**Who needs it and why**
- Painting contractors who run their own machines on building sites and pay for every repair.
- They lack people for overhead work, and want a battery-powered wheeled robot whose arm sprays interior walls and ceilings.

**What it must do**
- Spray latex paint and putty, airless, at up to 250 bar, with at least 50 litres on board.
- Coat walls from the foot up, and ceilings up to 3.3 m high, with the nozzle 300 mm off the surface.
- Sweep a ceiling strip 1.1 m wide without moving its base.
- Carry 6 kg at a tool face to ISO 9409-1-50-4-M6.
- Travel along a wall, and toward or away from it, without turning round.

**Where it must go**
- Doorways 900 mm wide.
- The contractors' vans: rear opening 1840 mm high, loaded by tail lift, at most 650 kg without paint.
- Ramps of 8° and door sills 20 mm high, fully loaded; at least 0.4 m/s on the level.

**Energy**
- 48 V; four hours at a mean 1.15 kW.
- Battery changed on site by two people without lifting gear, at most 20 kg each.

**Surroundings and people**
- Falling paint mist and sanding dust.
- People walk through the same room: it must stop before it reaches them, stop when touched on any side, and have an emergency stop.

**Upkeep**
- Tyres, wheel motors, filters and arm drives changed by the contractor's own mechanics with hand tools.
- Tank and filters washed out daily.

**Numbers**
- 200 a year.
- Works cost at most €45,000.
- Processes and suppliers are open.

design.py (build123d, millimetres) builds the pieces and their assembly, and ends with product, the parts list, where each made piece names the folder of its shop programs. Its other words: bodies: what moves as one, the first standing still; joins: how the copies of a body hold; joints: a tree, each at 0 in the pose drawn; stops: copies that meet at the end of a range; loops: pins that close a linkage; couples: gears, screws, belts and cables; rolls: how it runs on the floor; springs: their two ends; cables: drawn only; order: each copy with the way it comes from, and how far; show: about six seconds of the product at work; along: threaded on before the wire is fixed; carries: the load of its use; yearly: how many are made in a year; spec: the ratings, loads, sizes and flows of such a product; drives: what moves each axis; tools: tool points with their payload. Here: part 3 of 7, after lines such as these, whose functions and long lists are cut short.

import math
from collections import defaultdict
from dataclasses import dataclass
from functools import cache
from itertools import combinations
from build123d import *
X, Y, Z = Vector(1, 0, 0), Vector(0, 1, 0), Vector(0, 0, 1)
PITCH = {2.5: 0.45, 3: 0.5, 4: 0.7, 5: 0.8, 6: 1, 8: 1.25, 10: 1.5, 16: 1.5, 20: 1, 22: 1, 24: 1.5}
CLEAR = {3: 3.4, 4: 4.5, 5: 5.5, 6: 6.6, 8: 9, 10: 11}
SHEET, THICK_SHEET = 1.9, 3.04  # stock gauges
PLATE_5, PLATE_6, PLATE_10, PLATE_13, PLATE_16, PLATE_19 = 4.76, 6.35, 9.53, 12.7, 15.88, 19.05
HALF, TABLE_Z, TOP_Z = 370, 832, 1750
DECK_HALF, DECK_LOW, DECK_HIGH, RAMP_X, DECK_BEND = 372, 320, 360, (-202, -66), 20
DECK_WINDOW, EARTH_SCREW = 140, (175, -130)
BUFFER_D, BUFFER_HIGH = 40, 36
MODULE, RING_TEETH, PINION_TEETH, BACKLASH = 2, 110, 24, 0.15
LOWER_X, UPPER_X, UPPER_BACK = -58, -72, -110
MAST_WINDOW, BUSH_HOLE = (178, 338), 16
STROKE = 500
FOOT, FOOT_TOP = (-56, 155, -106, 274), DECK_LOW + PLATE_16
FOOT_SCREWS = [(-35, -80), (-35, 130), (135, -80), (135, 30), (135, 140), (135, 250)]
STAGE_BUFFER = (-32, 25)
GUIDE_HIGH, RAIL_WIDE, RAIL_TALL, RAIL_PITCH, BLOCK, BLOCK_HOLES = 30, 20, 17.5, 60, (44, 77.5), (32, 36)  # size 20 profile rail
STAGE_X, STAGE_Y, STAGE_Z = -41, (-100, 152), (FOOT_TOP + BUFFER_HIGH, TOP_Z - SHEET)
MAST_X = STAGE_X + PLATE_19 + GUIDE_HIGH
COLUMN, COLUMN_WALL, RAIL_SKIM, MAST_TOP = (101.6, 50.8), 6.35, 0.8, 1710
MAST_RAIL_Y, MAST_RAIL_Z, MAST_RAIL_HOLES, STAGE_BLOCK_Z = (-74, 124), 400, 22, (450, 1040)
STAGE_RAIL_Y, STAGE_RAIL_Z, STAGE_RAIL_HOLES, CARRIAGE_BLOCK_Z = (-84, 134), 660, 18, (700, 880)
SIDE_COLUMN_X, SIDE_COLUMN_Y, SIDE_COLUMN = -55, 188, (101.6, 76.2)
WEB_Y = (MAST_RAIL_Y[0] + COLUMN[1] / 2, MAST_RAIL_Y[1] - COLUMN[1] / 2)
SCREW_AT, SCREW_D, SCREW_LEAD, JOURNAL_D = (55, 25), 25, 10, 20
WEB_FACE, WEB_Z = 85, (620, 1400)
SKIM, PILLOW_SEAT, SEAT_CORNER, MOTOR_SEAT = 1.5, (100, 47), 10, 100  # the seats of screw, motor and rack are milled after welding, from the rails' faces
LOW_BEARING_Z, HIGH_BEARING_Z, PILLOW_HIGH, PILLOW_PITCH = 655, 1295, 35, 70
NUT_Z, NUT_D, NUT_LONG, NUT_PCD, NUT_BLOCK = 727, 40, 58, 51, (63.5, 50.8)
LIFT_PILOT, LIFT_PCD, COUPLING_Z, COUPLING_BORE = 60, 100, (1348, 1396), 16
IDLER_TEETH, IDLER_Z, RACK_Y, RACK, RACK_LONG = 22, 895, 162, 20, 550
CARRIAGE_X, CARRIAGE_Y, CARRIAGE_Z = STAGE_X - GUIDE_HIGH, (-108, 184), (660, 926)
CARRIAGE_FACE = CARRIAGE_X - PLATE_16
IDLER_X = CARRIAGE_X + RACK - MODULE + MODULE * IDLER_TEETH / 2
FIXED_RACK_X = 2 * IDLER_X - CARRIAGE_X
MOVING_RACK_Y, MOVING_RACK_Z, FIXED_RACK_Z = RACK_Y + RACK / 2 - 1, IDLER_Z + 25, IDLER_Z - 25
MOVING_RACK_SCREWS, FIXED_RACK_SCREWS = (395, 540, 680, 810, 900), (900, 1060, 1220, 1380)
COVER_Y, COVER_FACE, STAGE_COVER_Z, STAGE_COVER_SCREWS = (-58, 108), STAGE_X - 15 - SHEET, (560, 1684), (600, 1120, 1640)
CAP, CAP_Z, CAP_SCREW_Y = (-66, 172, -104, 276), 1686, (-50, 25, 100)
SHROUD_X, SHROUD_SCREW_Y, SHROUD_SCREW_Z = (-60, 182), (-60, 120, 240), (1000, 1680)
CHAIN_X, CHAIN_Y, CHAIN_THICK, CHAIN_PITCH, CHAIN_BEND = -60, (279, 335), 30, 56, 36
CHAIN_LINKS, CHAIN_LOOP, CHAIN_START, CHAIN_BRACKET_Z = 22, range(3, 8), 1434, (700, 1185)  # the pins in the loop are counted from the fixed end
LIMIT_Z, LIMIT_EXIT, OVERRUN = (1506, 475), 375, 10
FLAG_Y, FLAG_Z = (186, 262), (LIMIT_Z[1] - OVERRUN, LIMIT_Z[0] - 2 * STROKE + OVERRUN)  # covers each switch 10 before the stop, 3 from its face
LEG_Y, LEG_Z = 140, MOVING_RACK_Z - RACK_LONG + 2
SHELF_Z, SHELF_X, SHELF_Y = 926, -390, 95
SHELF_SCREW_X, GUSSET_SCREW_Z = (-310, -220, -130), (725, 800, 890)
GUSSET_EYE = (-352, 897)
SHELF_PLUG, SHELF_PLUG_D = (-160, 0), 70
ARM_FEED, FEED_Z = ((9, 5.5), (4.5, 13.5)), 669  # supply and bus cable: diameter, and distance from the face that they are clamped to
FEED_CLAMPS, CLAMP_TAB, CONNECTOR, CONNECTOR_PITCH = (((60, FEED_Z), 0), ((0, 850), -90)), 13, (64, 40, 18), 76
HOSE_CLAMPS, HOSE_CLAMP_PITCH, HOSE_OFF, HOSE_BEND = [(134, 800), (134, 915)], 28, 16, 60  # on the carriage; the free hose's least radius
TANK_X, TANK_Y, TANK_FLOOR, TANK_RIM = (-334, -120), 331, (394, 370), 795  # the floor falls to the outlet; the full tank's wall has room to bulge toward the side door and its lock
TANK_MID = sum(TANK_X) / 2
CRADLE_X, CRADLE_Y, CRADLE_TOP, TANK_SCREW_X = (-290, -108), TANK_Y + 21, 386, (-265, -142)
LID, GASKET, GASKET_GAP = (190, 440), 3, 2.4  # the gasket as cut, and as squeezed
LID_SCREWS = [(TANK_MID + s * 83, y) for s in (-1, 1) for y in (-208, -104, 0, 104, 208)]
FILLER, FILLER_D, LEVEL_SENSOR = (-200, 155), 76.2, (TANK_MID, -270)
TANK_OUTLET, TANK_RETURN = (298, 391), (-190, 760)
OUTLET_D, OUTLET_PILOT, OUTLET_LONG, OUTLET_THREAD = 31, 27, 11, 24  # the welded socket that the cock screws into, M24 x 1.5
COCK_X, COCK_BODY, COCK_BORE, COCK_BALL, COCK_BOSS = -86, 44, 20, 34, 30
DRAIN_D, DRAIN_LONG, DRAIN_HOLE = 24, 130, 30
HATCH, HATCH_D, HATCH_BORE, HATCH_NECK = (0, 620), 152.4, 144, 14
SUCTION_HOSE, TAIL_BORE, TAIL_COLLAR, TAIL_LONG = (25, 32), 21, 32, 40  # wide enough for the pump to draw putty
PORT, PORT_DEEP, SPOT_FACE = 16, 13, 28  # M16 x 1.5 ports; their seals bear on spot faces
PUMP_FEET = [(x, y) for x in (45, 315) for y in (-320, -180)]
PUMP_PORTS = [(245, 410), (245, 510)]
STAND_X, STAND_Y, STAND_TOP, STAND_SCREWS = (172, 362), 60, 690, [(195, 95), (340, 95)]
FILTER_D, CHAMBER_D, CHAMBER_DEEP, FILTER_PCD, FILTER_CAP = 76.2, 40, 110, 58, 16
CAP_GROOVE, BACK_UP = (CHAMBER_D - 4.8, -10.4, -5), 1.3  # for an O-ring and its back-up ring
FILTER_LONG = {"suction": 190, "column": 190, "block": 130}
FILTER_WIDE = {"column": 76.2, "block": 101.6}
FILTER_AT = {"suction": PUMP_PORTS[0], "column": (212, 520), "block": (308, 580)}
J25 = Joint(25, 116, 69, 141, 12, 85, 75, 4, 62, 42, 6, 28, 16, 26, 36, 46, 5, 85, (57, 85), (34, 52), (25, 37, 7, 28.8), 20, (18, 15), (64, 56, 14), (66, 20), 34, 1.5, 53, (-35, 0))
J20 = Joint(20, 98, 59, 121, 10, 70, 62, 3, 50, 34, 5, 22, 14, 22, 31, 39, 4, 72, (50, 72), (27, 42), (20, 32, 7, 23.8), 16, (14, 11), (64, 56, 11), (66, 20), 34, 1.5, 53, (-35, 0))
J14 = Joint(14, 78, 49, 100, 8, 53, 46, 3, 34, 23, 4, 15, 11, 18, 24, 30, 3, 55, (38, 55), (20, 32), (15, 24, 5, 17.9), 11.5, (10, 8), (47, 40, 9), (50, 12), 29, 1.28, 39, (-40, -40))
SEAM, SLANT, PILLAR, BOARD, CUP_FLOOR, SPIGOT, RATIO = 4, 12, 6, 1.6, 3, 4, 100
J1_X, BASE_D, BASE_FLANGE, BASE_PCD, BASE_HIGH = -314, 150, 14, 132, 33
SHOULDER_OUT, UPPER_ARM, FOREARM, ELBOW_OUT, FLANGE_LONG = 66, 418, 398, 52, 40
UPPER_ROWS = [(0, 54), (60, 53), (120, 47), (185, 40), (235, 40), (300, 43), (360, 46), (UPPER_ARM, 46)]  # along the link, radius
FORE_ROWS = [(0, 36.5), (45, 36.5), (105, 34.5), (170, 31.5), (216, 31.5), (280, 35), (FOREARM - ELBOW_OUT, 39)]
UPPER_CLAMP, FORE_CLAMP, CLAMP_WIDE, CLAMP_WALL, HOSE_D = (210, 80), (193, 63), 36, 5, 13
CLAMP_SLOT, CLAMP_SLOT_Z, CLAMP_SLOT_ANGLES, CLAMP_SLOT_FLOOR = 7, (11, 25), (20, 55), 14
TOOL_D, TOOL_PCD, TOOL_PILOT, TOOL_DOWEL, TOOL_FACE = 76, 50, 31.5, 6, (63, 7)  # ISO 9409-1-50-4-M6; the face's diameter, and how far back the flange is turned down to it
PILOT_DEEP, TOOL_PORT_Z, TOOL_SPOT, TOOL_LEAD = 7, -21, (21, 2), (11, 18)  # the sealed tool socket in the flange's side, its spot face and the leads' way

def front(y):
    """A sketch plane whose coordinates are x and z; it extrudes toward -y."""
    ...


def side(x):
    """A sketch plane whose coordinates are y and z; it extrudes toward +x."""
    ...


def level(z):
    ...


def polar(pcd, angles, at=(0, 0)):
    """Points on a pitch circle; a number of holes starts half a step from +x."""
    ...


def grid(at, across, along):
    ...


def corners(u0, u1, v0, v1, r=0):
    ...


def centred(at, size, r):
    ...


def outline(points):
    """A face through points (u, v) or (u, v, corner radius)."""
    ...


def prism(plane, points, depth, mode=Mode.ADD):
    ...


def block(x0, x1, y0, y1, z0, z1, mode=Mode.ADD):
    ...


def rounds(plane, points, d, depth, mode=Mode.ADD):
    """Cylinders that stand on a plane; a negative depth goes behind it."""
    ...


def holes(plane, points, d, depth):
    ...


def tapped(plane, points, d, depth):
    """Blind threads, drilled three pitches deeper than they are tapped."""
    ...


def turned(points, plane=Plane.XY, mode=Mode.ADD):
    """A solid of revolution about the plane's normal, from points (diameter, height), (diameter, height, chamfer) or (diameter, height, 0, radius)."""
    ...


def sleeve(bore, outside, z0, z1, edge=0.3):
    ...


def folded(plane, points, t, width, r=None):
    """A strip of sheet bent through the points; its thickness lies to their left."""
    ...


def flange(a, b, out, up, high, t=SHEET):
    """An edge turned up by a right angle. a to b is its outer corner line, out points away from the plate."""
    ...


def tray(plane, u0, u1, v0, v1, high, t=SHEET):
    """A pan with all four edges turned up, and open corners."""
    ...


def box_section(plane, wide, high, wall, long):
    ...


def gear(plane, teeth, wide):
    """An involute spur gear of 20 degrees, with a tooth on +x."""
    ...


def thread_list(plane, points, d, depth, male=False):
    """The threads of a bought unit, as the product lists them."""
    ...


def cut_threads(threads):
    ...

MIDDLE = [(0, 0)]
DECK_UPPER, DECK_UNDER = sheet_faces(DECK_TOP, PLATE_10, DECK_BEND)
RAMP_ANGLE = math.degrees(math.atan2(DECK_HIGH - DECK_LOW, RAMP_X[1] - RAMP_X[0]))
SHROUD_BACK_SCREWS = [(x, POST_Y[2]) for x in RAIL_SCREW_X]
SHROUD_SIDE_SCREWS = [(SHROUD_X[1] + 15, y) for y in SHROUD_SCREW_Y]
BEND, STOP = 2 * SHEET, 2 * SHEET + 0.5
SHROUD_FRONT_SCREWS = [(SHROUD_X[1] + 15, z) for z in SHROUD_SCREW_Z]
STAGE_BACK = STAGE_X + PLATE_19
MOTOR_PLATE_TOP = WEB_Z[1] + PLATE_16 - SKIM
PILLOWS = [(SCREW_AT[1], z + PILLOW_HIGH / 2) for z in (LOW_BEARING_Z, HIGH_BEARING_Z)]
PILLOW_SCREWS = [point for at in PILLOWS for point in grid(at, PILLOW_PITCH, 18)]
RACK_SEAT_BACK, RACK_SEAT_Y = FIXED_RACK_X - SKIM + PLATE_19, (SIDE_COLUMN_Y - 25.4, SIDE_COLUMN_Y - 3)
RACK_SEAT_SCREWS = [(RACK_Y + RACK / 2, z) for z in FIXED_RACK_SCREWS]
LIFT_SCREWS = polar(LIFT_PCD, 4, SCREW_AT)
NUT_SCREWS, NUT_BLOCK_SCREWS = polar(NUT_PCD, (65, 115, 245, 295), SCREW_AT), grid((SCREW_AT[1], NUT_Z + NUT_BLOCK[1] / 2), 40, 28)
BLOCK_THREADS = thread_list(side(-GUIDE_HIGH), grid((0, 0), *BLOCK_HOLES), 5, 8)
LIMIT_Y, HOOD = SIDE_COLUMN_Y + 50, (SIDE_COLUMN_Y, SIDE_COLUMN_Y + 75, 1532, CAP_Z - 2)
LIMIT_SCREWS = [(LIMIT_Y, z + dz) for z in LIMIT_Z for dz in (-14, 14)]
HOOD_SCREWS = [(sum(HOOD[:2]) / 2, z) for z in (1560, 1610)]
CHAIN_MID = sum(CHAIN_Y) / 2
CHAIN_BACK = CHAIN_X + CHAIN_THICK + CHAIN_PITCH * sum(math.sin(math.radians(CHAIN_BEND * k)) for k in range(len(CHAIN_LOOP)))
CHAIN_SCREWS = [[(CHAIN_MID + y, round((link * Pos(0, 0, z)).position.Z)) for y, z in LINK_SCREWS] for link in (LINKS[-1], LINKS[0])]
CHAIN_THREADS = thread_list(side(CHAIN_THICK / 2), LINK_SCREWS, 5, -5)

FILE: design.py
MOVING_RACK_HOLES, FIXED_RACK_HOLES = tuple(MOVING_RACK_Z - z for z in MOVING_RACK_SCREWS), tuple(z - FIXED_RACK_Z for z in FIXED_RACK_SCREWS)
FLAG_SCREWS = [(FLAG_Y[0] + 11, sum(FLAG_Z) / 2 + dz) for dz in (-12, 12)]
STOP_RING = HIGH_BEARING_Z - NUT_Z - NUT_LONG - STROKE
BRACKET_SCREWS = [(CARRIAGE_Y[1] - 12, z) for z in (735, 765)]
FEED_PLACES = [side(CARRIAGE_FACE).location * Pos(*at) * Rot(0, 180, turn) for at, turn in FEED_CLAMPS]
FEED_SCREWS = [tuple((place * Pos(0, CLAMP_TAB)).position)[1:] for place in FEED_PLACES]
HOSE_CLAMP_SCREWS = [(y + s * HOSE_CLAMP_PITCH / 2, z) for y, z in HOSE_CLAMPS for s in (-1, 1)]
CONNECTOR_SCREWS = polar(CONNECTOR_PITCH, 2, (J1_X, 0))


def rail_holes(count):
    return [20 + RAIL_PITCH * k for k in range(count)]


def block_screws(rails, heights):
    return [point for y in rails for z in heights for point in grid((y, z), *BLOCK_HOLES)]


def rail_section(play):
    half = [(0, RAIL_WIDE / 2 + play), (-8, RAIL_WIDE / 2 + play), (-11, RAIL_WIDE / 2 - 3 + play), (-14, RAIL_WIDE / 2 + play), (-RAIL_TALL - play, RAIL_WIDE / 2 + play)]
    return half + [(x, -y) for x, y in half[::-1]]


@cache
def make_guide_rail(count):
    """A size 20 profile rail along z; it lies on x = 0 and faces -x."""
    points = [(0, z) for z in rail_holes(count)]
    with BuildPart() as rail:
        prism(level(0), rail_section(0), points[-1][1] + 20)
        holes(side(0), points, 6, -RAIL_TALL)
        holes(side(-RAIL_TALL), points, 9.5, 8.5)
    return rail.part


@cache
def make_guide_block():
    with BuildPart() as guide:
        prism(level(-BLOCK[1] / 2), corners(-GUIDE_HIGH, -4.6, -BLOCK[0] / 2, BLOCK[0] / 2, 1), BLOCK[1])
        prism(level(-BLOCK[1] / 2), rail_section(0.04), BLOCK[1], Mode.SUBTRACT)
        cut_threads(BLOCK_THREADS)
    return guide.part


@cache
def make_mast_foot():
    with BuildPart() as foot:
        prism(level(DECK_LOW), corners(*FOOT, 8), PLATE_16)
        holes(level(DECK_LOW), FOOT_SCREWS, CLEAR[8], PLATE_16)
        holes(level(DECK_LOW), [STAGE_BUFFER], 8, PLATE_16)
    return foot.part


@cache
def make_mast_column():
    """x = 0 is the face that the rail lies on; both columns are faced and tapped in one set-up, after welding."""
    with BuildPart() as column:
        box_section(Plane((COLUMN[0] / 2 - RAIL_SKIM, 0, FOOT_TOP)), *COLUMN, COLUMN_WALL, MAST_TOP - FOOT_TOP)
        block(-2 * RAIL_SKIM, 0, -COLUMN[1], COLUMN[1], FOOT_TOP, MAST_TOP, Mode.SUBTRACT)
        holes(side(0), [(0, MAST_RAIL_Z + z) for z in rail_holes(MAST_RAIL_HOLES)], 5, COLUMN_WALL)
    return column.part

@cache
def make_side_column():
    with BuildPart() as column:
        box_section(Plane((SIDE_COLUMN_X + SIDE_COLUMN[0] / 2, SIDE_COLUMN_Y + SIDE_COLUMN[1] / 2, FOOT_TOP)), *SIDE_COLUMN, COLUMN_WALL, MAST_TOP - FOOT_TOP)
        holes(side(SIDE_COLUMN_X), LIMIT_SCREWS + HOOD_SCREWS, 4, COLUMN_WALL)
        holes(side(SIDE_COLUMN_X), [(LIMIT_Y, z) for z in LIMIT_Z], 7, COLUMN_WALL)
        holes(side(SIDE_COLUMN_X + SIDE_COLUMN[0]), [(LIMIT_Y, LIMIT_EXIT)], BUSH_HOLE, -COLUMN_WALL)
    return column.part


@cache
def make_rack_seat():
    with BuildPart() as seat:
        block(FIXED_RACK_X - SKIM, RACK_SEAT_BACK, RACK_SEAT_Y[0], SIDE_COLUMN_Y, FIXED_RACK_Z, FIXED_RACK_Z + RACK_LONG)
        block(FIXED_RACK_X - SKIM, FIXED_RACK_X, *RACK_SEAT_Y, FIXED_RACK_Z, FIXED_RACK_Z + RACK_LONG, Mode.SUBTRACT)
        holes(side(FIXED_RACK_X), RACK_SEAT_SCREWS, CLEAR[6], PLATE_19)
    return seat.part


@cache
def make_mast_web():
    """A key reaches the coupling through its notch, and a grease gun the ball nut through its hole."""
    y, low, raw = SCREW_AT[1], COUPLING_Z[0] - 4, side(WEB_FACE - SKIM)
    with BuildPart() as web:
        prism(raw, [*corners(*WEB_Y, *WEB_Z)[:3], (y + 25, WEB_Z[1]), (y + 25, low, 8), (y - 25, low, 8), (y - 25, WEB_Z[1]), (WEB_Y[0], WEB_Z[1])], PLATE_13)
        for at in PILLOWS:
            prism(raw, centred(at, PILLOW_SEAT, SEAT_CORNER), SKIM, Mode.SUBTRACT)
        holes(raw, [(y, NUT_Z - 6)], 30, PLATE_13)
        holes(raw, PILLOW_SCREWS, 6, PLATE_13)
    return web.part


@cache
def make_motor_plate():
    with BuildPart() as plate:
        prism(level(WEB_Z[1]), corners(MAST_X, MAST_X + COLUMN[0] - 6, *WEB_Y), PLATE_16)
        prism(level(MOTOR_PLATE_TOP), centred(SCREW_AT, (2 * COLUMN[0], MOTOR_SEAT), 0), SKIM, Mode.SUBTRACT)
        holes(level(WEB_Z[1]), [SCREW_AT], LIFT_PILOT, PLATE_16)
        holes(level(WEB_Z[1]), LIFT_SCREWS, 6, PLATE_16)
    return plate.part


@cache
def make_mast_head():
    with BuildPart() as head:
        x1, y0 = MAST_X + COLUMN[0], MAST_RAIL_Y[1] - COLUMN[1] / 2
        prism(level(MAST_TOP), [(MAST_X + 2, y0, 4), (x1, y0, 4), (x1, SIDE_COLUMN_Y - 20, 10), (SIDE_COLUMN_X + SIDE_COLUMN[0], SIDE_COLUMN_Y + SIDE_COLUMN[1], 10),
                                (SIDE_COLUMN_X, SIDE_COLUMN_Y + SIDE_COLUMN[1], 7), (SIDE_COLUMN_X, SIDE_COLUMN_Y, 7), (MAST_X + 2, SIDE_COLUMN_Y, 7)], PLATE_10)
        holes(level(MAST_TOP), [(MAST_X + COLUMN[0] / 2, MAST_RAIL_Y[1]), (0, SIDE_COLUMN_Y + SIDE_COLUMN[1] / 2)], 20, PLATE_10)
    return head.part


@cache
def make_pillow_block():
    """A ball screw's support unit; z = 0 is its lower face, and the screw is the z axis."""
    back = WEB_FACE - SCREW_AT[0]
    with BuildPart() as pillow:
        prism(level(0), [(back, -44), (back, 44), (-5, 44), (-5, 27), (-28, 27, 4), (-28, -27, 4), (-5, -27), (-5, -44)], PILLOW_HIGH)
        holes(level(0), MIDDLE, 30.06, PILLOW_HIGH)
        holes(side(back), [(y - SCREW_AT[1], z - LOW_BEARING_Z) for y, z in PILLOW_SCREWS[:4]], CLEAR[6], -back - 5)
    return pillow.part


@cache
def make_ball_screw():
    top = HIGH_BEARING_Z + PILLOW_HIGH
    with BuildPart() as screw:
        turned([(0, LOW_BEARING_Z), (JOURNAL_D, LOW_BEARING_Z, 0.5), (JOURNAL_D, LOW_BEARING_Z + PILLOW_HIGH), (SCREW_D, LOW_BEARING_Z + PILLOW_HIGH, 0.5), (SCREW_D, HIGH_BEARING_Z, 0.5),
                (JOURNAL_D, HIGH_BEARING_Z), (JOURNAL_D, top + 14), (COUPLING_BORE, top + 14), (COUPLING_BORE, COUPLING_Z[0] + 21, 0.5), (0, COUPLING_Z[0] + 21)])
    return screw.part


@cache
def make_ball_nut():
    with BuildPart() as nut:
        turned([(SCREW_D + 0.1, -12), (62, -12), (62, 0), (NUT_D - 0.03, 0), (NUT_D - 0.03, NUT_LONG, 0.5), (SCREW_D + 0.1, NUT_LONG)])
        for s in (-1, 1):
            block(s * 22, s * 40, -40, 40, -12, 0, Mode.SUBTRACT)
        holes(level(0), [(x - SCREW_AT[0], y - SCREW_AT[1]) for x, y in NUT_SCREWS], CLEAR[6], -12)
    return nut.part


@cache
def make_nut_block():
    with BuildPart() as holder:
        block(STAGE_BACK, WEB_FACE - 5, SCREW_AT[1] - NUT_BLOCK[0] / 2, SCREW_AT[1] + NUT_BLOCK[0] / 2, NUT_Z, NUT_Z + NUT_BLOCK[1])
        holes(level(NUT_Z), [SCREW_AT], NUT_D, NUT_BLOCK[1])
        tapped(level(NUT_Z), NUT_SCREWS, 6, 16)
        tapped(side(STAGE_BACK), NUT_BLOCK_SCREWS, 8, 20)
    return holder.part


@cache
def make_lift_motor():
    x, y = SCREW_AT
    with BuildPart() as motor:
        prism(level(MOTOR_PLATE_TOP), corners(x - 45, x + 45, y - 45, y + 45, 6), 10)
        rounds(level(MOTOR_PLATE_TOP), [SCREW_AT], LIFT_PILOT - 0.04, -5)
        rounds(level(MOTOR_PLATE_TOP + 10), [SCREW_AT], 80, 80)
        prism(level(MOTOR_PLATE_TOP + 90), corners(x - 40, x + 40, y - 40, y + 40, 30), 175)
        block(x + 38, x + 54, y - 15, y + 15, MOTOR_PLATE_TOP + 200, MOTOR_PLATE_TOP + 250)
        holes(level(MOTOR_PLATE_TOP - 5), [SCREW_AT], COUPLING_BORE + 0.06, 40)
        holes(level(MOTOR_PLATE_TOP), LIFT_SCREWS, CLEAR[6], 10)
    return motor.part


@cache
def make_lift_shaft():
    with BuildPart() as shaft:
        turned([(0, COUPLING_Z[1] - 21), (COUPLING_BORE, COUPLING_Z[1] - 21, 0.5), (COUPLING_BORE, MOTOR_PLATE_TOP + 34.9), (0, MOTOR_PLATE_TOP + 34.9)])
    return shaft.part


@cache
def make_stage():
    with BuildPart() as stage:
        block(STAGE_X, STAGE_BACK, *STAGE_Y, *STAGE_Z)
        for points, d, deep in ((block_screws(MAST_RAIL_Y, STAGE_BLOCK_Z), 5, 6), (NUT_BLOCK_SCREWS, 8, 9)):
            holes(side(STAGE_X), points, CLEAR[d], PLATE_19)
            holes(side(STAGE_X), points, {5: 10, 8: 14}[d], deep)
        holes(side(STAGE_X), [(y, STAGE_RAIL_Z + z) for y in STAGE_RAIL_Y for z in rail_holes(STAGE_RAIL_HOLES)], 5, PLATE_19)
        holes(side(STAGE_X), [(y, z) for y in COVER_SCREW_Y for z in STAGE_COVER_SCREWS], 4, PLATE_19)
        holes(front(STAGE_Y[1]), [(IDLER_X, IDLER_Z)], IDLER_BORE, 32)
        tapped(level(STAGE_Z[1]), [(STAGE_X + PLATE_19 / 2, y) for y in CAP_SCREW_Y], 5, -14)
    return stage.part


COVER_SCREW_Y = (COVER_Y[0] + 14, COVER_Y[1] - 14)


@cache
def make_stage_cover():
    with BuildPart() as cover:
        folded(level(STAGE_COVER_Z[0]), [(STAGE_X, COVER_Y[1]), (COVER_FACE, COVER_Y[1]), (COVER_FACE, COVER_Y[0]), (STAGE_X, COVER_Y[0])], SHEET, STAGE_COVER_Z[1] - STAGE_COVER_Z[0])
        holes(side(COVER_FACE), [(y, z) for y in COVER_SCREW_Y for z in STAGE_COVER_SCREWS], CLEAR[4], SHEET)
    return cover.part


@cache
def make_stage_cap():
    with BuildPart() as cap:
        tray(Plane((0, 0, TOP_Z), X, -Z), CAP[0], CAP[1], -CAP[3], -CAP[2], TOP_Z - CAP_Z)
        holes(level(TOP_Z), [(STAGE_X + PLATE_19 / 2, y) for y in CAP_SCREW_Y], CLEAR[5], -SHEET)
    return cap.part


@cache
def make_hood():
    """Keeps the spray off the upper limit switch."""
    with BuildPart() as hood:
        prism(side(SIDE_COLUMN_X), corners(*HOOD, 3), -PLATE_10)
        holes(side(SIDE_COLUMN_X), HOOD_SCREWS, CLEAR[4], -PLATE_10)
    return hood.part


@cache
def make_limit_switch():
    with BuildPart() as switch:
        prism(side(0), corners(-19, 19, -23, 23, 3), -10)
        holes(side(0), [(0, -14), (0, 14)], CLEAR[4], -10)
        holes(side(-10), [(0, -14), (0, 14)], 8, 4)
    return switch.part


IDLER_SEAT, IDLER_BORE = 27.98, 12  # BEARING 6001
IDLER_Y, IDLER_BEARINGS, IDLER_MOUTH = RACK_Y + 1, 16, 3.5  # where its two bearings begin, their width, and how far the idler reaches past them toward the stage
IDLER_WIDE = IDLER_MOUTH + IDLER_BEARINGS + 1
SHAFT_CLIP, BORE_CLIP, CLIP_PLAY = (11.5, 15.1, 1), (23.6, 29.4, 1.2), 0.1  # DIN 471 12 and DIN 472 28 in their grooves: bore, outside and thickness
IDLER_COLLAR = IDLER_Y - STAGE_Y[1]
PIN_GROOVE = (SHAFT_CLIP[0], IDLER_COLLAR + IDLER_BEARINGS, IDLER_COLLAR + IDLER_BEARINGS + SHAFT_CLIP[2] + CLIP_PLAY)
IDLER_GROOVE = (BORE_CLIP[1], IDLER_MOUTH - BORE_CLIP[2] - CLIP_PLAY, IDLER_MOUTH)


@cache
def make_idler_pin():
    """z = 0 is the stage's edge; the pin is pressed into it, H7/s6, and holds the bearings between its collar and a circlip."""
    shank, seat, (root, low, high) = IDLER_BORE + 0.03, IDLER_BORE + 0.01, PIN_GROOVE
    with BuildPart() as pin:
        turned([(0, -30), (shank, -30, 1), (shank, 0), (16, 0), (16, IDLER_COLLAR), (seat, IDLER_COLLAR),
                (seat, low), (root, low), (root, high), (seat, high), (seat, high + 1.4, 0.5), (0, high + 1.4)])
    return pin.part


@cache
def make_idler():
    """Its bearings lie between its lip and a circlip."""
    with BuildPart() as idler:
        gear(level(0), IDLER_TEETH, IDLER_WIDE)
        holes(level(0), MIDDLE, IDLER_SEAT, IDLER_WIDE - 1)
        holes(level(0), MIDDLE, IDLER_SEAT - 4, IDLER_WIDE)
        holes(level(IDLER_GROOVE[1]), MIDDLE, IDLER_GROOVE[0], IDLER_GROOVE[2] - IDLER_GROOVE[1])
    return idler.part


@cache
def make_rack(screws):
    """A module 2 rack along z; its back is x = 0, and a tooth's gap lies 25 from its lower end."""
    pitch, half = math.pi * MODULE, lambda rise: math.pi * MODULE / 4 + BACKLASH / 2 + rise * math.tan(math.radians(20))
    gaps = [25 + pitch * k for k in range(-3, int((RACK_LONG - 28) / pitch) + 1)]
    teeth = [point for z in gaps for point in ((RACK, z - half(MODULE)), (RACK - 2.25 * MODULE, z - half(-1.25 * MODULE)), (RACK - 2.25 * MODULE, z + half(-1.25 * MODULE)), (RACK, z + half(MODULE)))]
    with BuildPart() as rack:
        prism(front(RACK / 2), [(0, 0), (RACK, 0), *teeth, (RACK, RACK_LONG), (0, RACK_LONG)], RACK)
        holes(side(0), [(0, z) for z in screws], 6, 13)
    return rack.part


@cache
def make_limit_flag():
    """The steel target of both limit switches; its slots set where they switch."""
    with BuildPart() as flag:
        with BuildSketch(side(CARRIAGE_X)):
            add(outline(corners(*FLAG_Y, *FLAG_Z, 3)))
            with Locations(*FLAG_SCREWS):
                SlotOverall(13, CLEAR[5], rotation=90, mode=Mode.SUBTRACT)
        extrude(amount=THICK_SHEET)
    return flag.part


@cache
def make_carriage():
    """Its leg backs the rack down to its end, so that the teeth can't spring out of mesh, and carries the flag."""
    (y0, y1), (z0, z1), tab = CARRIAGE_Y, CARRIAGE_Z, FLAG_Y[0] + 22
    with BuildPart() as carriage:
        prism(side(CARRIAGE_FACE), [(y0, z0), (LEG_Y, z0, 20), (LEG_Y, LEG_Z, 8), (y1, LEG_Z, 8), (y1, FLAG_Z[0], 8), (tab, FLAG_Z[0], 8), (tab, FLAG_Z[1], 8), (y1, FLAG_Z[1], 8), (y1, z1), (y0, z1)], PLATE_16)
        holes(side(CARRIAGE_FACE), block_screws(STAGE_RAIL_Y, CARRIAGE_BLOCK_Z), CLEAR[5], PLATE_16)
        holes(side(CARRIAGE_FACE), [(MOVING_RACK_Y, z) for z in MOVING_RACK_SCREWS], CLEAR[6], PLATE_16)
        holes(side(CARRIAGE_FACE), BRACKET_SCREWS + FLAG_SCREWS + HOSE_CLAMP_SCREWS, 5, PLATE_16)
        holes(side(CARRIAGE_FACE), FEED_SCREWS, 4, PLATE_16)
        holes(side(CARRIAGE_FACE), GUSSET_SCREWS, CLEAR[6], PLATE_16)
        holes(side(CARRIAGE_X), GUSSET_SCREWS, 11, -7)
    return carriage.part


GUSSET_Y, SHELF_UNDER = SHELF_Y - PLATE_13 / 2, SHELF_Z - PLATE_16
GUSSET_SCREWS = [(s * GUSSET_Y, z) for s in (-1, 1) for z in GUSSET_SCREW_Z]
SHELF_SCREWS = [(x, s * GUSSET_Y) for s in (-1, 1) for x in SHELF_SCREW_X]


@cache
def make_gusset():
    with BuildPart() as gusset:
        x, z = GUSSET_EYE
        prism(front(PLATE_13 / 2), [(CARRIAGE_FACE, SHELF_UNDER), (x - 20, SHELF_UNDER), (x - 20, z - 19, 14), (x + 16, z - 19, 12), (x + 26, 886, 10), (-155, 880, 12), (-107, 822, 12), (-107, 708, 6), (CARRIAGE_FACE, 708)], PLATE_13)
        holes(front(PLATE_13 / 2), [(x, z - 1)], 20, PLATE_13)
        tapped(level(SHELF_UNDER), [(x, 0) for x in SHELF_SCREW_X], 6, -14)
        tapped(side(CARRIAGE_FACE), [(0, z) for z in GUSSET_SCREW_Z], 6, -13)
    return gusset.part


@cache
def make_shelf():
    with BuildPart() as shelf:
        prism(level(SHELF_UNDER), [(CARRIAGE_FACE, -SHELF_Y), (CARRIAGE_FACE, SHELF_Y), (SHELF_X, SHELF_Y, 14), (SHELF_X, -SHELF_Y, 14)], PLATE_16)
        holes(level(SHELF_Z), [(J1_X, 0)], 60, -PLATE_16)
        holes(level(SHELF_Z), [SHELF_PLUG], SHELF_PLUG_D, -PLATE_16)
        holes(level(SHELF_Z), CONNECTOR_SCREWS, 4, -PLATE_16)
        holes(level(SHELF_Z), polar(BASE_PCD, 4, (J1_X, 0)), 8, -PLATE_16)
        holes(level(SHELF_Z), SHELF_SCREWS, CLEAR[6], -PLATE_16)
        holes(level(SHELF_Z), SHELF_SCREWS, 10.5, -6.5)
    return shelf.part


@cache
def make_shelf_plug():
    d = SHELF_PLUG_D
    with BuildPart() as plug:
        turned([(0, 0), (d - 6, 0), (d - 6, -10), (d + 1.5, -10, 1.5), (d + 1.5, 0), (d + 6, 0), (d + 6, 2, 0.8), (0, 2)])
    return plug.part


@cache
def make_arm_connector():
    """Socket and hood, under the arm's base."""
    with BuildPart() as connector:
        prism(level(SHELF_UNDER), centred((J1_X, 0), (CONNECTOR[0], CONNECTOR_PITCH + 14), 5), -3)
        prism(level(SHELF_UNDER), centred((J1_X, 0), CONNECTOR, 3), -CONNECTOR[2])
        holes(level(SHELF_UNDER), CONNECTOR_SCREWS, CLEAR[4], -3)
    return connector.part


@cache
def make_cable_clamp():
    """Holds both of the arm's cables, which run along x."""
    with BuildPart() as clamp:
        prism(side(-6), [(-7, 0), (CLAMP_TAB + 6, 0), (CLAMP_TAB + 6, 3), (7, 3), (7, 18, 4), (-7, 18, 4)], 12)
        for d, off in ARM_FEED:
            holes(side(-6), [(0, off)], d, 12)
        holes(level(0), [(0, CLAMP_TAB)], CLEAR[4], 3)
    return clamp.part


@cache
def make_hose_clamp():
    """Both shells of a pipe clamp with bevelled mouths; z is out from the carriage, and the hose runs along y."""
    screws, bore = [(s * HOSE_CLAMP_PITCH / 2, 0) for s in (-1, 1)], HOSE_D - 0.3
    with BuildPart() as clamp:
        prism(level(0), centred((0, 0), (HOSE_CLAMP_PITCH + 12, 20), 3), HOSE_OFF + 11)
        turned([(0, -10), (bore + 5, -10), (bore, -6), (bore, 6), (bore + 5, 10), (0, 10)], Plane((0, 0, HOSE_OFF), X, Y), Mode.SUBTRACT)
        holes(level(0), screws, CLEAR[5], HOSE_OFF + 11)
        holes(level(HOSE_OFF + 11), screws, 9, -6)
    return clamp.part


@cache
def make_chain_bracket():
    """Steps from the carriage's face back to the chain's, and rises in front of the chain."""
    face, z0, z1 = CHAIN_X - THICK_SHEET, *CHAIN_BRACKET_Z
    with BuildPart() as bracket:
        folded(level(z0), [(face, CHAIN_Y[1]), (face, CHAIN_Y[0] - 7), (CARRIAGE_FACE - THICK_SHEET, CHAIN_Y[0] - 7), (CARRIAGE_FACE - THICK_SHEET, CARRIAGE_Y[1] - 24)], THICK_SHEET, z1 - z0)
        block(CARRIAGE_FACE - 10, CHAIN_X, 0, CHAIN_Y[0] + 2, z0 + 90, z1, Mode.SUBTRACT)
        holes(side(face), [(CHAIN_MID, z1 - 28 - 58 * k) for k in range(5)], 36, THICK_SHEET)
        holes(side(face), CHAIN_SCREWS[0], CLEAR[5], THICK_SHEET)
        holes(side(CARRIAGE_FACE), BRACKET_SCREWS, CLEAR[5], -THICK_SHEET)
    return bracket.part


@cache
def make_chain_link(end):
    """Along z, from its eyes to its pins; +x is the outside of the loop."""
    wide, half, middle = (CHAIN_Y[1] - CHAIN_Y[0]) / 2, CHAIN_THICK / 2, CHAIN_PITCH / 2
    with BuildPart() as link:
        for s in (-1, 1):
            for y, z in ((wide, 0), (wide - 3.2, CHAIN_PITCH)):
                rounds(front(s * y), [(0, z)], CHAIN_THICK, s * 3)
                block(-half, half, s * y, s * (y - 3), z, middle)
            block(-half, half, s * wide, s * (wide - 6.2), middle - 4, middle + 4)
            block(s * half, s * (half - 5), -wide + 4, wide - 4, middle - 7, middle + 7)
            rounds(front(s * wide), [(0, CHAIN_PITCH)], 14, s * 4)
            holes(front(s * wide), MIDDLE, 14.1, s * 3)
        if end:
            cut_threads(CHAIN_THREADS)
    return link.part


@cache
def make_chain_spacer():
    with BuildPart() as spacer:
        z = CHAIN_SCREWS[1][0][1]
        block(CHAIN_BACK, SHROUD_X[1] - SHEET, *CHAIN_Y, z - 9.525, z + 9.525)
        holes(side(CHAIN_BACK), CHAIN_SCREWS[1], CLEAR[5], SHROUD_X[1] - CHAIN_BACK)
    return spacer.part


@cache
def make_shroud():
    x0, x1 = SHROUD_X
    with BuildPart() as shroud:
        folded(level(TABLE_Z + STOP), [(x1, UPPER_BACK + STOP), (x1, HALF), (x0, HALF)], SHEET, TOP_Z - TABLE_Z - STOP)
        flange((x1 - SHEET, UPPER_BACK, TABLE_Z + 40), (x1 - SHEET, UPPER_BACK, TOP_Z), -Y, X, 26)
        flange((x1 - SHEET, UPPER_BACK + 10, TABLE_Z), (x1 - SHEET, HALF - 40, TABLE_Z), -Z, X, 26)
        flange((x0 + 2, HALF, TABLE_Z), (x1 - 40, HALF, TABLE_Z), -Z, -Y, 26)
        holes(level(TABLE_Z), SHROUD_SIDE_SCREWS, CLEAR[4], SHEET)
        holes(level(TABLE_Z), SHROUD_BACK_SCREWS, CLEAR[5], SHEET)
        holes(front(UPPER_BACK), SHROUD_FRONT_SCREWS, CLEAR[4], -SHEET)
        holes(side(x1), CHAIN_SCREWS[1], CLEAR[5], -SHEET)
    return shroud.part


# ---------------------------------------------------------------- tank, pump and filters

TANK_TOP = TANK_RIM + PLATE_5
LID_Z = TANK_TOP + GASKET_GAP
TANK_SCREWS = [(x, s * CRADLE_Y) for s in (-1, 1) for x in TANK_SCREW_X]
DRAIN_THREAD = thread_list(level(-COCK_BOSS), MIDDLE, DRAIN_D, 12)
COCK_THREADS = DRAIN_THREAD + thread_list(side(TANK_X[1] - COCK_X), MIDDLE, OUTLET_THREAD, COCK_X - COCK_BODY / 2 - TANK_X[1], True)
COCK = Pos(COCK_X, *TANK_OUTLET)


def filler_thread(male):
    return [{"male": male, "d": FILLER_D - 6, "pitch": 3, "from": [0, 0, 8], "to": [0, 0, 22]}]


def hatch_thread(male):
    return [{"male": male, "d": HATCH_BORE, "pitch": 3, "from": [0, 0, 2], "to": [0, 0, HATCH_NECK]}]


@cache
def make_cradle():
    with BuildPart() as cradle:
        foot = DECK_LOW + (RAMP_X[1] - CRADLE_X[1]) * math.tan(math.radians(RAMP_ANGLE))
        prism(front(PLATE_16 / 2), [(CRADLE_X[0], DECK_HIGH), DECK_UPPER[2], (CRADLE_X[1], foot), (CRADLE_X[1], CRADLE_TOP, 3), (CRADLE_X[0], CRADLE_TOP, 3)], PLATE_16)
        tapped(level(CRADLE_TOP), [(x, 0) for x in TANK_SCREW_X], 8, -16)
    return cradle.part


@cache
def make_tank_body():
    with BuildPart() as body:
        folded(side(TANK_X[0] + SHEET), [(-TANK_Y, TANK_RIM), (-TANK_Y, TANK_FLOOR[0]), (TANK_Y, TANK_FLOOR[1]), (TANK_Y, TANK_RIM)], SHEET, TANK_X[1] - TANK_X[0] - 2 * SHEET, 10)
    return body.part


@cache
def make_tank_wall(ported):
    with BuildPart() as wall:
        prism(side(0), [(-TANK_Y, TANK_RIM), (-TANK_Y, TANK_FLOOR[0], 10 + SHEET), (TANK_Y, TANK_FLOOR[1], 10 + SHEET), (TANK_Y, TANK_RIM)], SHEET)
        if ported:
            holes(side(0), [TANK_RETURN], 22.2, SHEET)
            holes(side(0), [TANK_OUTLET], OUTLET_PILOT + 0.2, SHEET)
        else:
            holes(side(0), [HATCH], HATCH_BORE, SHEET)
    return wall.part


@cache
def make_tank_top():
    with BuildPart() as top:
        prism(level(TANK_RIM), corners(*TANK_X, -TANK_Y, TANK_Y, 2), PLATE_5)
        prism(level(TANK_RIM), centred((TANK_MID, 0), (LID[0] - 48, LID[1] - 50), 20), PLATE_5, Mode.SUBTRACT)
        holes(level(TANK_RIM), LID_SCREWS, 4, PLATE_5)
        holes(level(TANK_RIM), [LEVEL_SENSOR], 22.2, PLATE_5)
    return top.part


@cache
def make_lid_gasket():
    under = level(TANK_TOP - (GASKET - GASKET_GAP) / 2)
    with BuildPart() as gasket:
        prism(under, centred((TANK_MID, 0), LID, 12), GASKET)
        prism(under, centred((TANK_MID, 0), (LID[0] - 48, LID[1] - 50), 20), GASKET, Mode.SUBTRACT)
        holes(under, LID_SCREWS, CLEAR[4], GASKET)
    return gasket.part


@cache
def make_tank_lid():
    with BuildPart() as lid:
        prism(level(LID_Z), centred((TANK_MID, 0), LID, 12), THICK_SHEET)
        holes(level(LID_Z), LID_SCREWS, CLEAR[4], THICK_SHEET)
        holes(level(LID_Z), [FILLER], FILLER_D - 6, THICK_SHEET)
    return lid.part


@cache
def make_filler_cap():
    with BuildPart() as cap:
        turned([(0, 8), (FILLER_D - 6, 8, 1), (FILLER_D - 6, 22), (FILLER_D + 12, 22), (FILLER_D + 12, 34, 3), (0, 34)])
    return cap.part


@cache
def make_hatch_cap():
    """Behind the side door; an arm with a brush or a hose passes its neck."""
    with BuildPart() as cap:
        turned([(0, 2), (HATCH_BORE, 2, 1), (HATCH_BORE, HATCH_NECK), (HATCH_D + 8, HATCH_NECK), (HATCH_D + 8, HATCH_NECK + 5, 1), (0, HATCH_NECK + 5)])
        prism(level(HATCH_NECK), centred((0, 0), (120, 12), 4), 14)
    return cap.part


@cache
def make_cock_body():
    """Its ports: the tank on -x, the suction hose on +x, the drain below. It is screwed in on thread sealant until it stands upright."""
    half, d = COCK_BODY / 2, SUCTION_HOSE[0]
    with BuildPart() as body:
        prism(side(-half), centred((0, 0), (COCK_BODY, COCK_BODY), 4), COCK_BODY)
        rounds(side(0), MIDDLE, OUTLET_THREAD, TANK_X[1] - COCK_X)
        turned([(0, 0), (d, 0), (d, TAIL_LONG - 8), (d + 2, TAIL_LONG - 7), (d - 1, TAIL_LONG), (0, TAIL_LONG)], side(half))
        rounds(level(0), MIDDLE, DRAIN_D + 8, -COCK_BOSS)
        Sphere(COCK_BALL / 2 + 0.03, mode=Mode.SUBTRACT)
        holes(side(TANK_X[1] - COCK_X), MIDDLE, COCK_BORE, 2 * COCK_BODY + TAIL_LONG)
        holes(level(0), MIDDLE, COCK_BORE, -COCK_BOSS)
        holes(front(0), MIDDLE, 12.06, -half)
        cut_threads(DRAIN_THREAD)
    return body.part


@cache
def make_cock_ball():
    """A T bore. As drawn the tank feeds the pump; at 90 degrees the tank is shut and the strainer drains; at -90 the tank drains."""
    with BuildPart() as ball:
        Sphere(COCK_BALL / 2)
        rounds(front(0), MIDDLE, 12, -COCK_BODY / 2 - 0.5)
        block(-4, 4, 0, COCK_BODY / 2 + 10, -4, 4)
        holes(side(-COCK_BALL / 2), MIDDLE, COCK_BORE, COCK_BALL)
        holes(level(0), MIDDLE, COCK_BORE - 1, COCK_BALL)
    return ball.part


@cache
def make_cock_handle():
    """Reaches out through the housing's back."""
    start, grip = COCK_BODY / 2 + 0.5, HALF + 2 - TANK_OUTLET[0]
    with BuildPart() as handle:
        rounds(front(start), MIDDLE, 16, start - grip)
        prism(front(grip), centred((0, 0), (50, 18), 6), -9)
        block(-4, 4, 0, COCK_BODY / 2 + 10, -4, 4, Mode.SUBTRACT)
    return handle.part


@cache
def make_drip_pan():
    """Hangs in the deck's window under the strainer's cap."""
    d = DECK_WINDOW - 1
    with BuildPart() as dish:
        turned([(0, -19), (d - 4, -19), (d, 0), (d + 17, 0), (d + 17, 1.5), (d - 3, 1.5), (d - 7, -17.5), (0, -17.5)])
    return dish.part


@cache
def make_tank_foot():
    """An angle on the tank's +y end; x is from the middle of its two screws."""
    long = TANK_SCREW_X[1] - TANK_SCREW_X[0] + 36
    with BuildPart() as foot:
        folded(side(-long / 2), [(TANK_Y, CRADLE_TOP + 44), (TANK_Y, CRADLE_TOP), (CRADLE_Y + 13, CRADLE_TOP)], THICK_SHEET, long)
        holes(level(CRADLE_TOP), [(x - sum(TANK_SCREW_X) / 2, CRADLE_Y) for x in TANK_SCREW_X], CLEAR[8], THICK_SHEET)
    return foot.part


@cache
def make_tank_socket():
    with BuildPart() as socket:
        turned([(PORT, -SHEET), (22, -SHEET), (22, 0), (30, 0), (30, 12, 0.5), (PORT, 12)])
    return socket.part


@cache
def make_outlet_socket():
    with BuildPart() as socket:
        turned([(OUTLET_THREAD, -SHEET), (OUTLET_PILOT, -SHEET), (OUTLET_PILOT, 0), (OUTLET_D, 0), (OUTLET_D, OUTLET_LONG, 0.5), (OUTLET_THREAD, OUTLET_LONG)])
    return socket.part


@cache
def make_hose_tail():
    """The suction hose is pushed over its bead and clipped."""
    d = SUCTION_HOSE[0]
    with BuildPart() as tail:
        turned([(TAIL_BORE, 0), (TAIL_COLLAR, 0), (TAIL_COLLAR, 6, 1), (d, 6), (d, TAIL_LONG - 8), (d + 2, TAIL_LONG - 7), (d - 1, TAIL_LONG), (TAIL_BORE, TAIL_LONG)])
    return tail.part


@cache
def make_port_fitting(d, long, bore=0):
    """A nipple, sensor or valve with an M16 x 1.5 stud and a hexagon; z is out from the port's face."""
    with BuildPart() as fitting:
        rounds(level(0), MIDDLE, PORT, -10)
        prism(level(0), polar(25.4, 6), 8)
        rounds(level(8), MIDDLE, d, long)
        if bore:
            holes(level(-10), MIDDLE, bore, long + 18)
    return fitting.part


PUMP_Z = DECK_LOW + BUFFER_HIGH
PUMP_Y = (PUMP_FEET[0][1] + PUMP_FEET[1][1]) / 2

@cache
def make_pump():
    with BuildPart() as pump:
        prism(level(PUMP_Z), corners(PUMP_FEET[0][0] - 20, PUMP_FEET[2][0] + 20, PUMP_FEET[0][1] - 15, PUMP_FEET[1][1] + 15, 10), 8)
        holes(level(PUMP_Z), PUMP_FEET, CLEAR[8], 8)
        prism(front(PUMP_Y + 50), [(70, PUMP_Z + 8), (200, PUMP_Z + 8), (200, 700, 30), (70, 700, 30)], 100)
        prism(side(180), corners(PUMP_Y - 70, PUMP_Y + 70, 540, 730, 40), 100)
        rounds(side(180), [(PUMP_Y, 650)], 140, -170)
        rounds(level(540), [(PUMP_PORTS[0][0], PUMP_Y)], 60, -150)
        rounds(front(PUMP_Y), PUMP_PORTS, SUCTION_HOSE[0], -55)
    return pump.part


def filter_screws(kind):
    """Its threads, about the point where it lies on the stand."""
    return [(-29, 0), (29, 0)] if kind == "suction" else [(s * 28, z) for s, z in ((-1, 25), (1, 25), (-1, 70), (1, 70))]


def outlet_bore(kind):
    return TAIL_BORE if kind == "suction" else PORT - PITCH[PORT]


def filter_ports(kind):
    """The inlet opens into the chamber round the element, and the outlet lies under the element."""
    top, outlet = FILTER_LONG[kind], Plane((0, 0, 0), X, -Z)
    if kind == "suction":
        return [Plane((4 - FILTER_D / 2, 0, top - 30), Z, -X), outlet]
    return [Plane((0, 1 - FILTER_D / 2, top - 90), X, -Y), outlet, Plane((0, 1 - FILTER_D / 2, top - 45), X, -Y)]


@cache
def make_filter_body(kind):
    """It stands on z = 0; the square ones lie on the stand with their +y face."""
    top = FILTER_LONG[kind]
    with BuildPart() as body:
        if kind == "suction":
            rounds(level(0), MIDDLE, FILTER_D, top)
            holes(filter_ports(kind)[0], MIDDLE, TAIL_COLLAR + 1, 5)
            tapped(level(0), filter_screws(kind), 6, 14)
        else:
            prism(level(0), centred((0, 0), (FILTER_WIDE[kind], FILTER_D), 0), top)
            tapped(front(FILTER_D / 2), filter_screws(kind), 6, 14)
        turned([(0, top), (CHAMBER_D + 2, top), (CHAMBER_D, top - 1), (CHAMBER_D, top - CHAMBER_DEEP), (0, top - CHAMBER_DEEP)], mode=Mode.SUBTRACT)
        tapped(level(top), polar(FILTER_PCD, 4), 8, -20)
        for port in filter_ports(kind):
            holes(port, MIDDLE, outlet_bore(kind), -24 if port.z_dir.Z == 0 else CHAMBER_DEEP - top)
            if kind != "suction":
                holes(port, MIDDLE, PORT, -PORT_DEEP)
                holes(port, MIDDLE, SPOT_FACE, 1)
    return body.part


@cache
def make_filter_cap():
    spigot, (root, low, high) = CHAMBER_D - 0.06, CAP_GROOVE
    with BuildPart() as cap:
        turned([(0, -14), (spigot, -14, 1), (spigot, low), (root, low), (root, high), (spigot, high), (spigot, 0), (FILTER_D - 1.2, 0), (FILTER_D - 1.2, FILTER_CAP, 1), (0, FILTER_CAP)])
        holes(level(0), polar(FILTER_PCD, 4), CLEAR[8], FILTER_CAP)
    return cap.part


@cache
def make_filter_element(kind):
    """Its spigot stands in the outlet, and the cap holds it down."""
    spigot = outlet_bore(kind) - 0.2
    with BuildPart() as element:
        turned([(spigot - 3, -6), (spigot, -6, 0.5), (spigot, 0), (28, 0), (28, CHAMBER_DEEP - 14), (25, CHAMBER_DEEP - 14), (25, 3), (spigot - 3, 3)])
    return element.part


@cache
def make_o_ring(bore, cord):
    with BuildPart() as ring:
        Torus((bore + cord) / 2, cord / 2)
    return ring.part


@cache
def make_back_up_ring():
    """Keeps the O-ring out of the gap at 250 bar."""
    with BuildPart() as ring:
        turned(sleeve(CAP_GROOVE[0], CHAMBER_D, 0, BACK_UP, 0.1))
        prism(side(0), [(-1.7, 0), (-1.3, 0), (1.7, BACK_UP), (1.3, BACK_UP)], CHAMBER_D, Mode.SUBTRACT)
    return ring.part


def stand_screws():
    return [(FILTER_AT[kind][0] + u, FILTER_AT[kind][1] + v) for kind in FILTER_AT for u, v in filter_screws(kind)]


@cache
def make_filter_stand():
    with BuildPart() as stand:
        folded(side(STAND_X[0]), [(STAND_Y, STAND_TOP), (STAND_Y, DECK_LOW), (STAND_Y + 60, DECK_LOW)], PLATE_5, STAND_X[1] - STAND_X[0])
        holes(front(STAND_Y), stand_screws(), CLEAR[6], -PLATE_5)
        holes(front(STAND_Y), [FILTER_AT["suction"]], TAIL_COLLAR + 8, -PLATE_5)
        holes(level(DECK_LOW), STAND_SCREWS, CLEAR[8], PLATE_5)
    return stand.part


# ---------------------------------------------------------------- arm: the links

ELBOW = Location((UPPER_ARM, 0, J25.side - J20.side), (0, 0, 180))  # the elbow joint in the upper arm
ELBOW_MOUTH = Plane((FOREARM, 0, J14.side - ELBOW_OUT), -X, -Z)  # the face that the elbow turns, in the forearm
BLEND, OVER = 6, 25  # the radius between barrel and link; how far a barrel is drawn past its ends before they are cut


def rim_plane(j, above=0):
    """The slanted face that the cap lies on; it rises toward the link."""
    return Plane((0, 0, j.rim + above), y_dir=Y, x_dir=(math.cos(math.radians(SLANT)), 0, math.sin(math.radians(SLANT))))


def mouth_plane(j, out):
    return Plane((out, 0, j.side), -Z, X)


def mouth_thick(j):
    return 2 * j.cup_screw - 1


def link_tube(rows, z, wall=0):
    """A waisted link along x: round sections through the rows, straight where the clamp sits."""
    with BuildPart() as tube:
        with BuildSketch(level(z)):
            with BuildLine():
                points = [(x, r - wall) for x, r in rows]
                Spline(*points[:4], tangents=[(1, 0), (1, 0)])
                Line(points[3], points[4])
                Spline(*points[4:], tangents=[(1, 0), (1, 0)])
                Polyline(points[-1], (points[-1][0], 0), (points[0][0], 0), points[0])
            make_face()
        revolve(axis=Axis((0, 0, z), X))
    return tube.part


def forearm_bend(wall=0):
    """The forearm's quarter turn, which swells from the link to the elbow's face."""
    slim, wide, steps = FORE_ROWS[-1][1], J20.d / 2 - 1, 8
    pivot = Axis((FOREARM - ELBOW_OUT, 0, J14.side - ELBOW_OUT), Y)
    with BuildPart() as bend:
        sections = []
        for k in range(steps + 1):
            swell = (1 - math.cos(math.pi * k / steps)) / 2
            section = Plane((FOREARM - ELBOW_OUT, 0, J14.side), Y, X) * Face(Wire.make_circle(slim + (wide - slim) * swell - wall))
            sections.append(section.rotate(pivot, 90 * k / steps))
        loft(sections)
    return bend.part


def blend_in(skin, barrels):
    """Rounds the seams where a link runs into its barrels."""
    fillet([e for e in skin.edges(Select.NEW) if e.geom_type == GeomType.BSPLINE and e.length > barrels], BLEND)


@cache
def tee_skin(j, out):
    with BuildPart() as skin:
        rounds(level(-OVER), MIDDLE, j.d, j.long + 2 * OVER)
        turned([(0, 0), (j.d - 7, 0), (j.d + 7 * OVER / out, out + OVER), (0, out + OVER)], Plane((0, 0, j.side), Z, X))
        blend_in(skin, 1)
    return skin.part


@cache
def upper_arm_skin():
    with BuildPart() as skin:
        rounds(level(-OVER), MIDDLE, J25.d, J25.long + 2 * OVER)
        rounds(Plane(ELBOW).offset(-OVER).rotated((0, 0, 180)), MIDDLE, J20.d, J20.long + 2 * OVER)
        add(link_tube(UPPER_ROWS, J25.side))
        blend_in(skin, 1)
    return skin.part


@cache
def forearm_skin():
    with BuildPart() as skin:
        rounds(level(-OVER), MIDDLE, J14.d, J14.long + 2 * OVER)
        add(link_tube(FORE_ROWS, J14.side))
        blend_in(skin, 1)
        add(forearm_bend())
    return skin.part


def room_line(j):
    """The cast room of a barrel: a conical floor, then an even wall."""
    return [(j.ring_d - 6, j.spline_z + 2), (j.d - 2 * j.wall, j.case_z - 3, 0, 2)]


def barrel_room(j, plane=Plane.XY, mode=Mode.SUBTRACT):
    turned([(0, j.spline_z + 2), *room_line(j), (j.d - 2 * j.wall, j.long + OVER), (0, j.long + OVER)], plane, mode)


def bearing_end(j, plane=Plane.XY):
    """Keeps a link's room out of the barrel's thick end."""
    turned([(0, 0), (j.d, 0), (j.d, j.spline_z + 10), (0, j.spline_z + 6)], plane, Mode.SUBTRACT)


def finish_barrel(j, plane=Plane.XY):
    """Both ends of a barrel, its room, the seats of bearing and circular spline, and their screw holes."""
    holes(plane.offset(SEAM), MIDDLE, j.d + 4 * BLEND, -2 * OVER)
    holes(Plane(plane.location * rim_plane(j).location), MIDDLE, j.d + 4 * BLEND, 3 * OVER)
    barrel_room(j, plane)
    seat = j.ring_d + 0.03
    turned([(0, SEAM), (seat + 1, SEAM), (seat, SEAM + 0.5), (seat, j.outer_top), (j.cup_d + 4, j.outer_top), (j.cup_d + 4, j.spline_z), (seat, j.spline_z),
            (seat, j.spline_z + 8), (0, j.spline_z + 8)], plane, Mode.SUBTRACT)
    holes(plane.offset(j.outer_top), j.ring_holes, CLEAR[j.ring_screw], j.spline_z - j.outer_top)


def finish_mouth(j, plane, deep):
    """The face that a joint turns: a bore for its cable tube, and the holes for its flexspline's screws and dowels."""
    holes(plane, MIDDLE, j.bore - 2, -deep)
    holes(plane, j.cup_holes, j.cup_screw, -deep)
    holes(plane, j.dowel_holes, j.dowel[0], -deep)


@cache
def cable_channel(j):
    """A cored groove that lets the cable pass the motor case in a wrist."""
    with BuildPart() as channel:
        with Locations((j.case_d / 2, 0, j.side + 12)):
            Cylinder(8, 42)
        fillet(channel.edges().filter_by(GeomType.CIRCLE), 7)
    return channel.part


@cache
def make_tee(j, out):
    """The shoulder and both wrist housings: a barrel with the next joint's face on its side."""
    with BuildPart() as tee:
        add(tee_skin(j, out))
        holes(mouth_plane(j, out), MIDDLE, 2 * j.d, 2 * OVER)
        finish_barrel(j)
        if j is J14:
            add(cable_channel(j), mode=Mode.SUBTRACT)
        finish_mouth(j, mouth_plane(j, out), out - j.case_d / 2 + 4)
    return tee.part


def make_shoulder():
    return make_tee(J25, SHOULDER_OUT)


def make_wrist():
    return make_tee(J14, J14.side)


@cache
def upper_arm_room():
    with BuildPart() as room:
        add(link_tube(UPPER_ROWS, J25.side, J25.wall))
        bearing_end(J25)
        bearing_end(J20, Plane(ELBOW))
    return room.part


@cache
def make_upper_arm():
    with BuildPart() as arm:
        add(upper_arm_skin())
        add(upper_arm_room(), mode=Mode.SUBTRACT)
        finish_barrel(J25)
        finish_barrel(J20, Plane(ELBOW))
    return arm.part


@cache
def forearm_room():
    with BuildPart() as room:
        add(link_tube(FORE_ROWS, J14.side, J14.wall))
        add(forearm_bend(J14.wall))
        bearing_end(J14)
        turned([(0, 1), (2 * J20.d, 1), (2 * J20.d, -mouth_thick(J20) + 3), (0, -mouth_thick(J20) - 1)], ELBOW_MOUTH, Mode.SUBTRACT)
    return room.part


@cache
def make_forearm():
    with BuildPart() as arm:
        add(forearm_skin())
        add(forearm_room(), mode=Mode.SUBTRACT)
        finish_barrel(J14)
        finish_mouth(J20, ELBOW_MOUTH, mouth_thick(J20) + 2)
    return arm.part


LABEL_SCREWS = [(-66, -13), (-66, 13)]


@cache
def make_arm_base():
    with BuildPart() as base:
        turned([(72, 0, 1), (BASE_D, 0, 0.5), (BASE_D, BASE_FLANGE, 2), (J25.d - 2, BASE_FLANGE), (J25.d - 2, BASE_HIGH, 0.5), (J25.bore - 2, BASE_HIGH, 0.5),
                (J25.bore - 2, BASE_HIGH - 14, 0.5), (72, BASE_HIGH - 14)])
        holes(level(BASE_HIGH), J25.cup_holes, J25.cup_screw, -15)
        holes(level(BASE_HIGH), J25.dowel_holes, J25.dowel[0], -15)
        holes(level(0), polar(BASE_PCD, 4), CLEAR[8], BASE_FLANGE)
        holes(level(BASE_FLANGE), polar(BASE_PCD, 4), 14, -7)
        holes(level(0), LABEL_SCREWS, 4, BASE_FLANGE)
    return base.part


@cache
def make_label_holder():
    with BuildPart() as holder:
        prism(level(0), corners(-76, -60, -22, 22, 3), 9)
        holes(level(0), LABEL_SCREWS, CLEAR[4], 9)
    return holder.part


TOOL_PORT = Plane((0, TOOL_SPOT[1] - TOOL_D / 2, TOOL_PORT_Z), X, -Y)


@cache
def make_tool_flange():
    """z = 0 is the face that joint 6 turns; the tool's face is ISO 9409-1-50-4-M6. Its threads are blind, and a plug and the tool socket shut its bores."""
    floor, (face, deep) = PILOT_DEEP - FLANGE_LONG, TOOL_FACE
    with BuildPart() as flange_:
        turned([(J14.bore - 2, 0, 0.5), (TOOL_D, 0, 0.5), (TOOL_D, deep - FLANGE_LONG, 0.5), (face, deep - FLANGE_LONG), (face, -FLANGE_LONG, 1), (TOOL_PILOT, -FLANGE_LONG, 0.5), (TOOL_PILOT, floor), (J14.bore - 2, floor, 0.5)])
        tapped(level(0), J14.cup_holes, J14.cup_screw, -9.5)
        holes(level(0), J14.dowel_holes, J14.dowel[0], -7.5)
        tapped(level(-FLANGE_LONG), polar(TOOL_PCD, 4), 6, 14)
        holes(level(-FLANGE_LONG), polar(TOOL_PCD, [0]), TOOL_DOWEL, 7)
        holes(TOOL_PORT, MIDDLE, *TOOL_SPOT)
        holes(TOOL_PORT, MIDDLE, PORT, -PORT_DEEP)
        holes(TOOL_PORT, MIDDLE, PORT - PITCH[PORT], -TOOL_LEAD[1])
        holes(TOOL_PORT, MIDDLE, TOOL_LEAD[0], TOOL_SPOT[1] - TOOL_D / 2)
    return flange_.part


@cache
def make_tool_socket():
    """z is out from its spot face."""
    with BuildPart() as socket:
        rounds(level(0), MIDDLE, PORT, -10)
        rounds(level(0), MIDDLE, 19, 2.5)
        prism(level(2.5), polar(20.8, 6), 4)
        rounds(level(6.5), MIDDLE, 12, 9)
    return socket.part


@cache
def make_tool_plug():
    """Angled; the gun's lead leaves it along -y."""
    with BuildPart() as plug:
        turned([(12, 7.5), (15, 7.5, 0.5), (15, 27, 2), (0, 27), (0, 15.5), (12, 15.5)])
        rounds(front(0), [(0, 21)], 10, 24)
    return plug.part


@cache
def make_sealing_plug():
    d = J14.bore - 1.9
    with BuildPart() as plug:
        turned([(0, 0), (d, 0), (d, 4, 0.5), (0, 4)])
    return plug.part


def clamp_ears(d):
    """How far the ears reach, and where the two screws sit."""
    return (-d / 2 - (18 if d > 70 else 30), d / 2 + 17), [(-d / 2 - (12 if d > 70 else 21), CLAMP_WIDE / 2), (d / 2 + 11.5, CLAMP_WIDE / 2)]


def hose_eye(d):
    return (14, d / 2 + CLAMP_WALL + HOSE_D / 2 + 3)


def clamp_slots(d):
    """The middles of the front half's two slots, and their length."""
    start, end = (-(d / 2 + CLAMP_WALL) * math.cos(math.radians(a)) for a in CLAMP_SLOT_ANGLES)
    return [(round((start + end) / 2), z) for z in CLAMP_SLOT_Z], round(end - start)
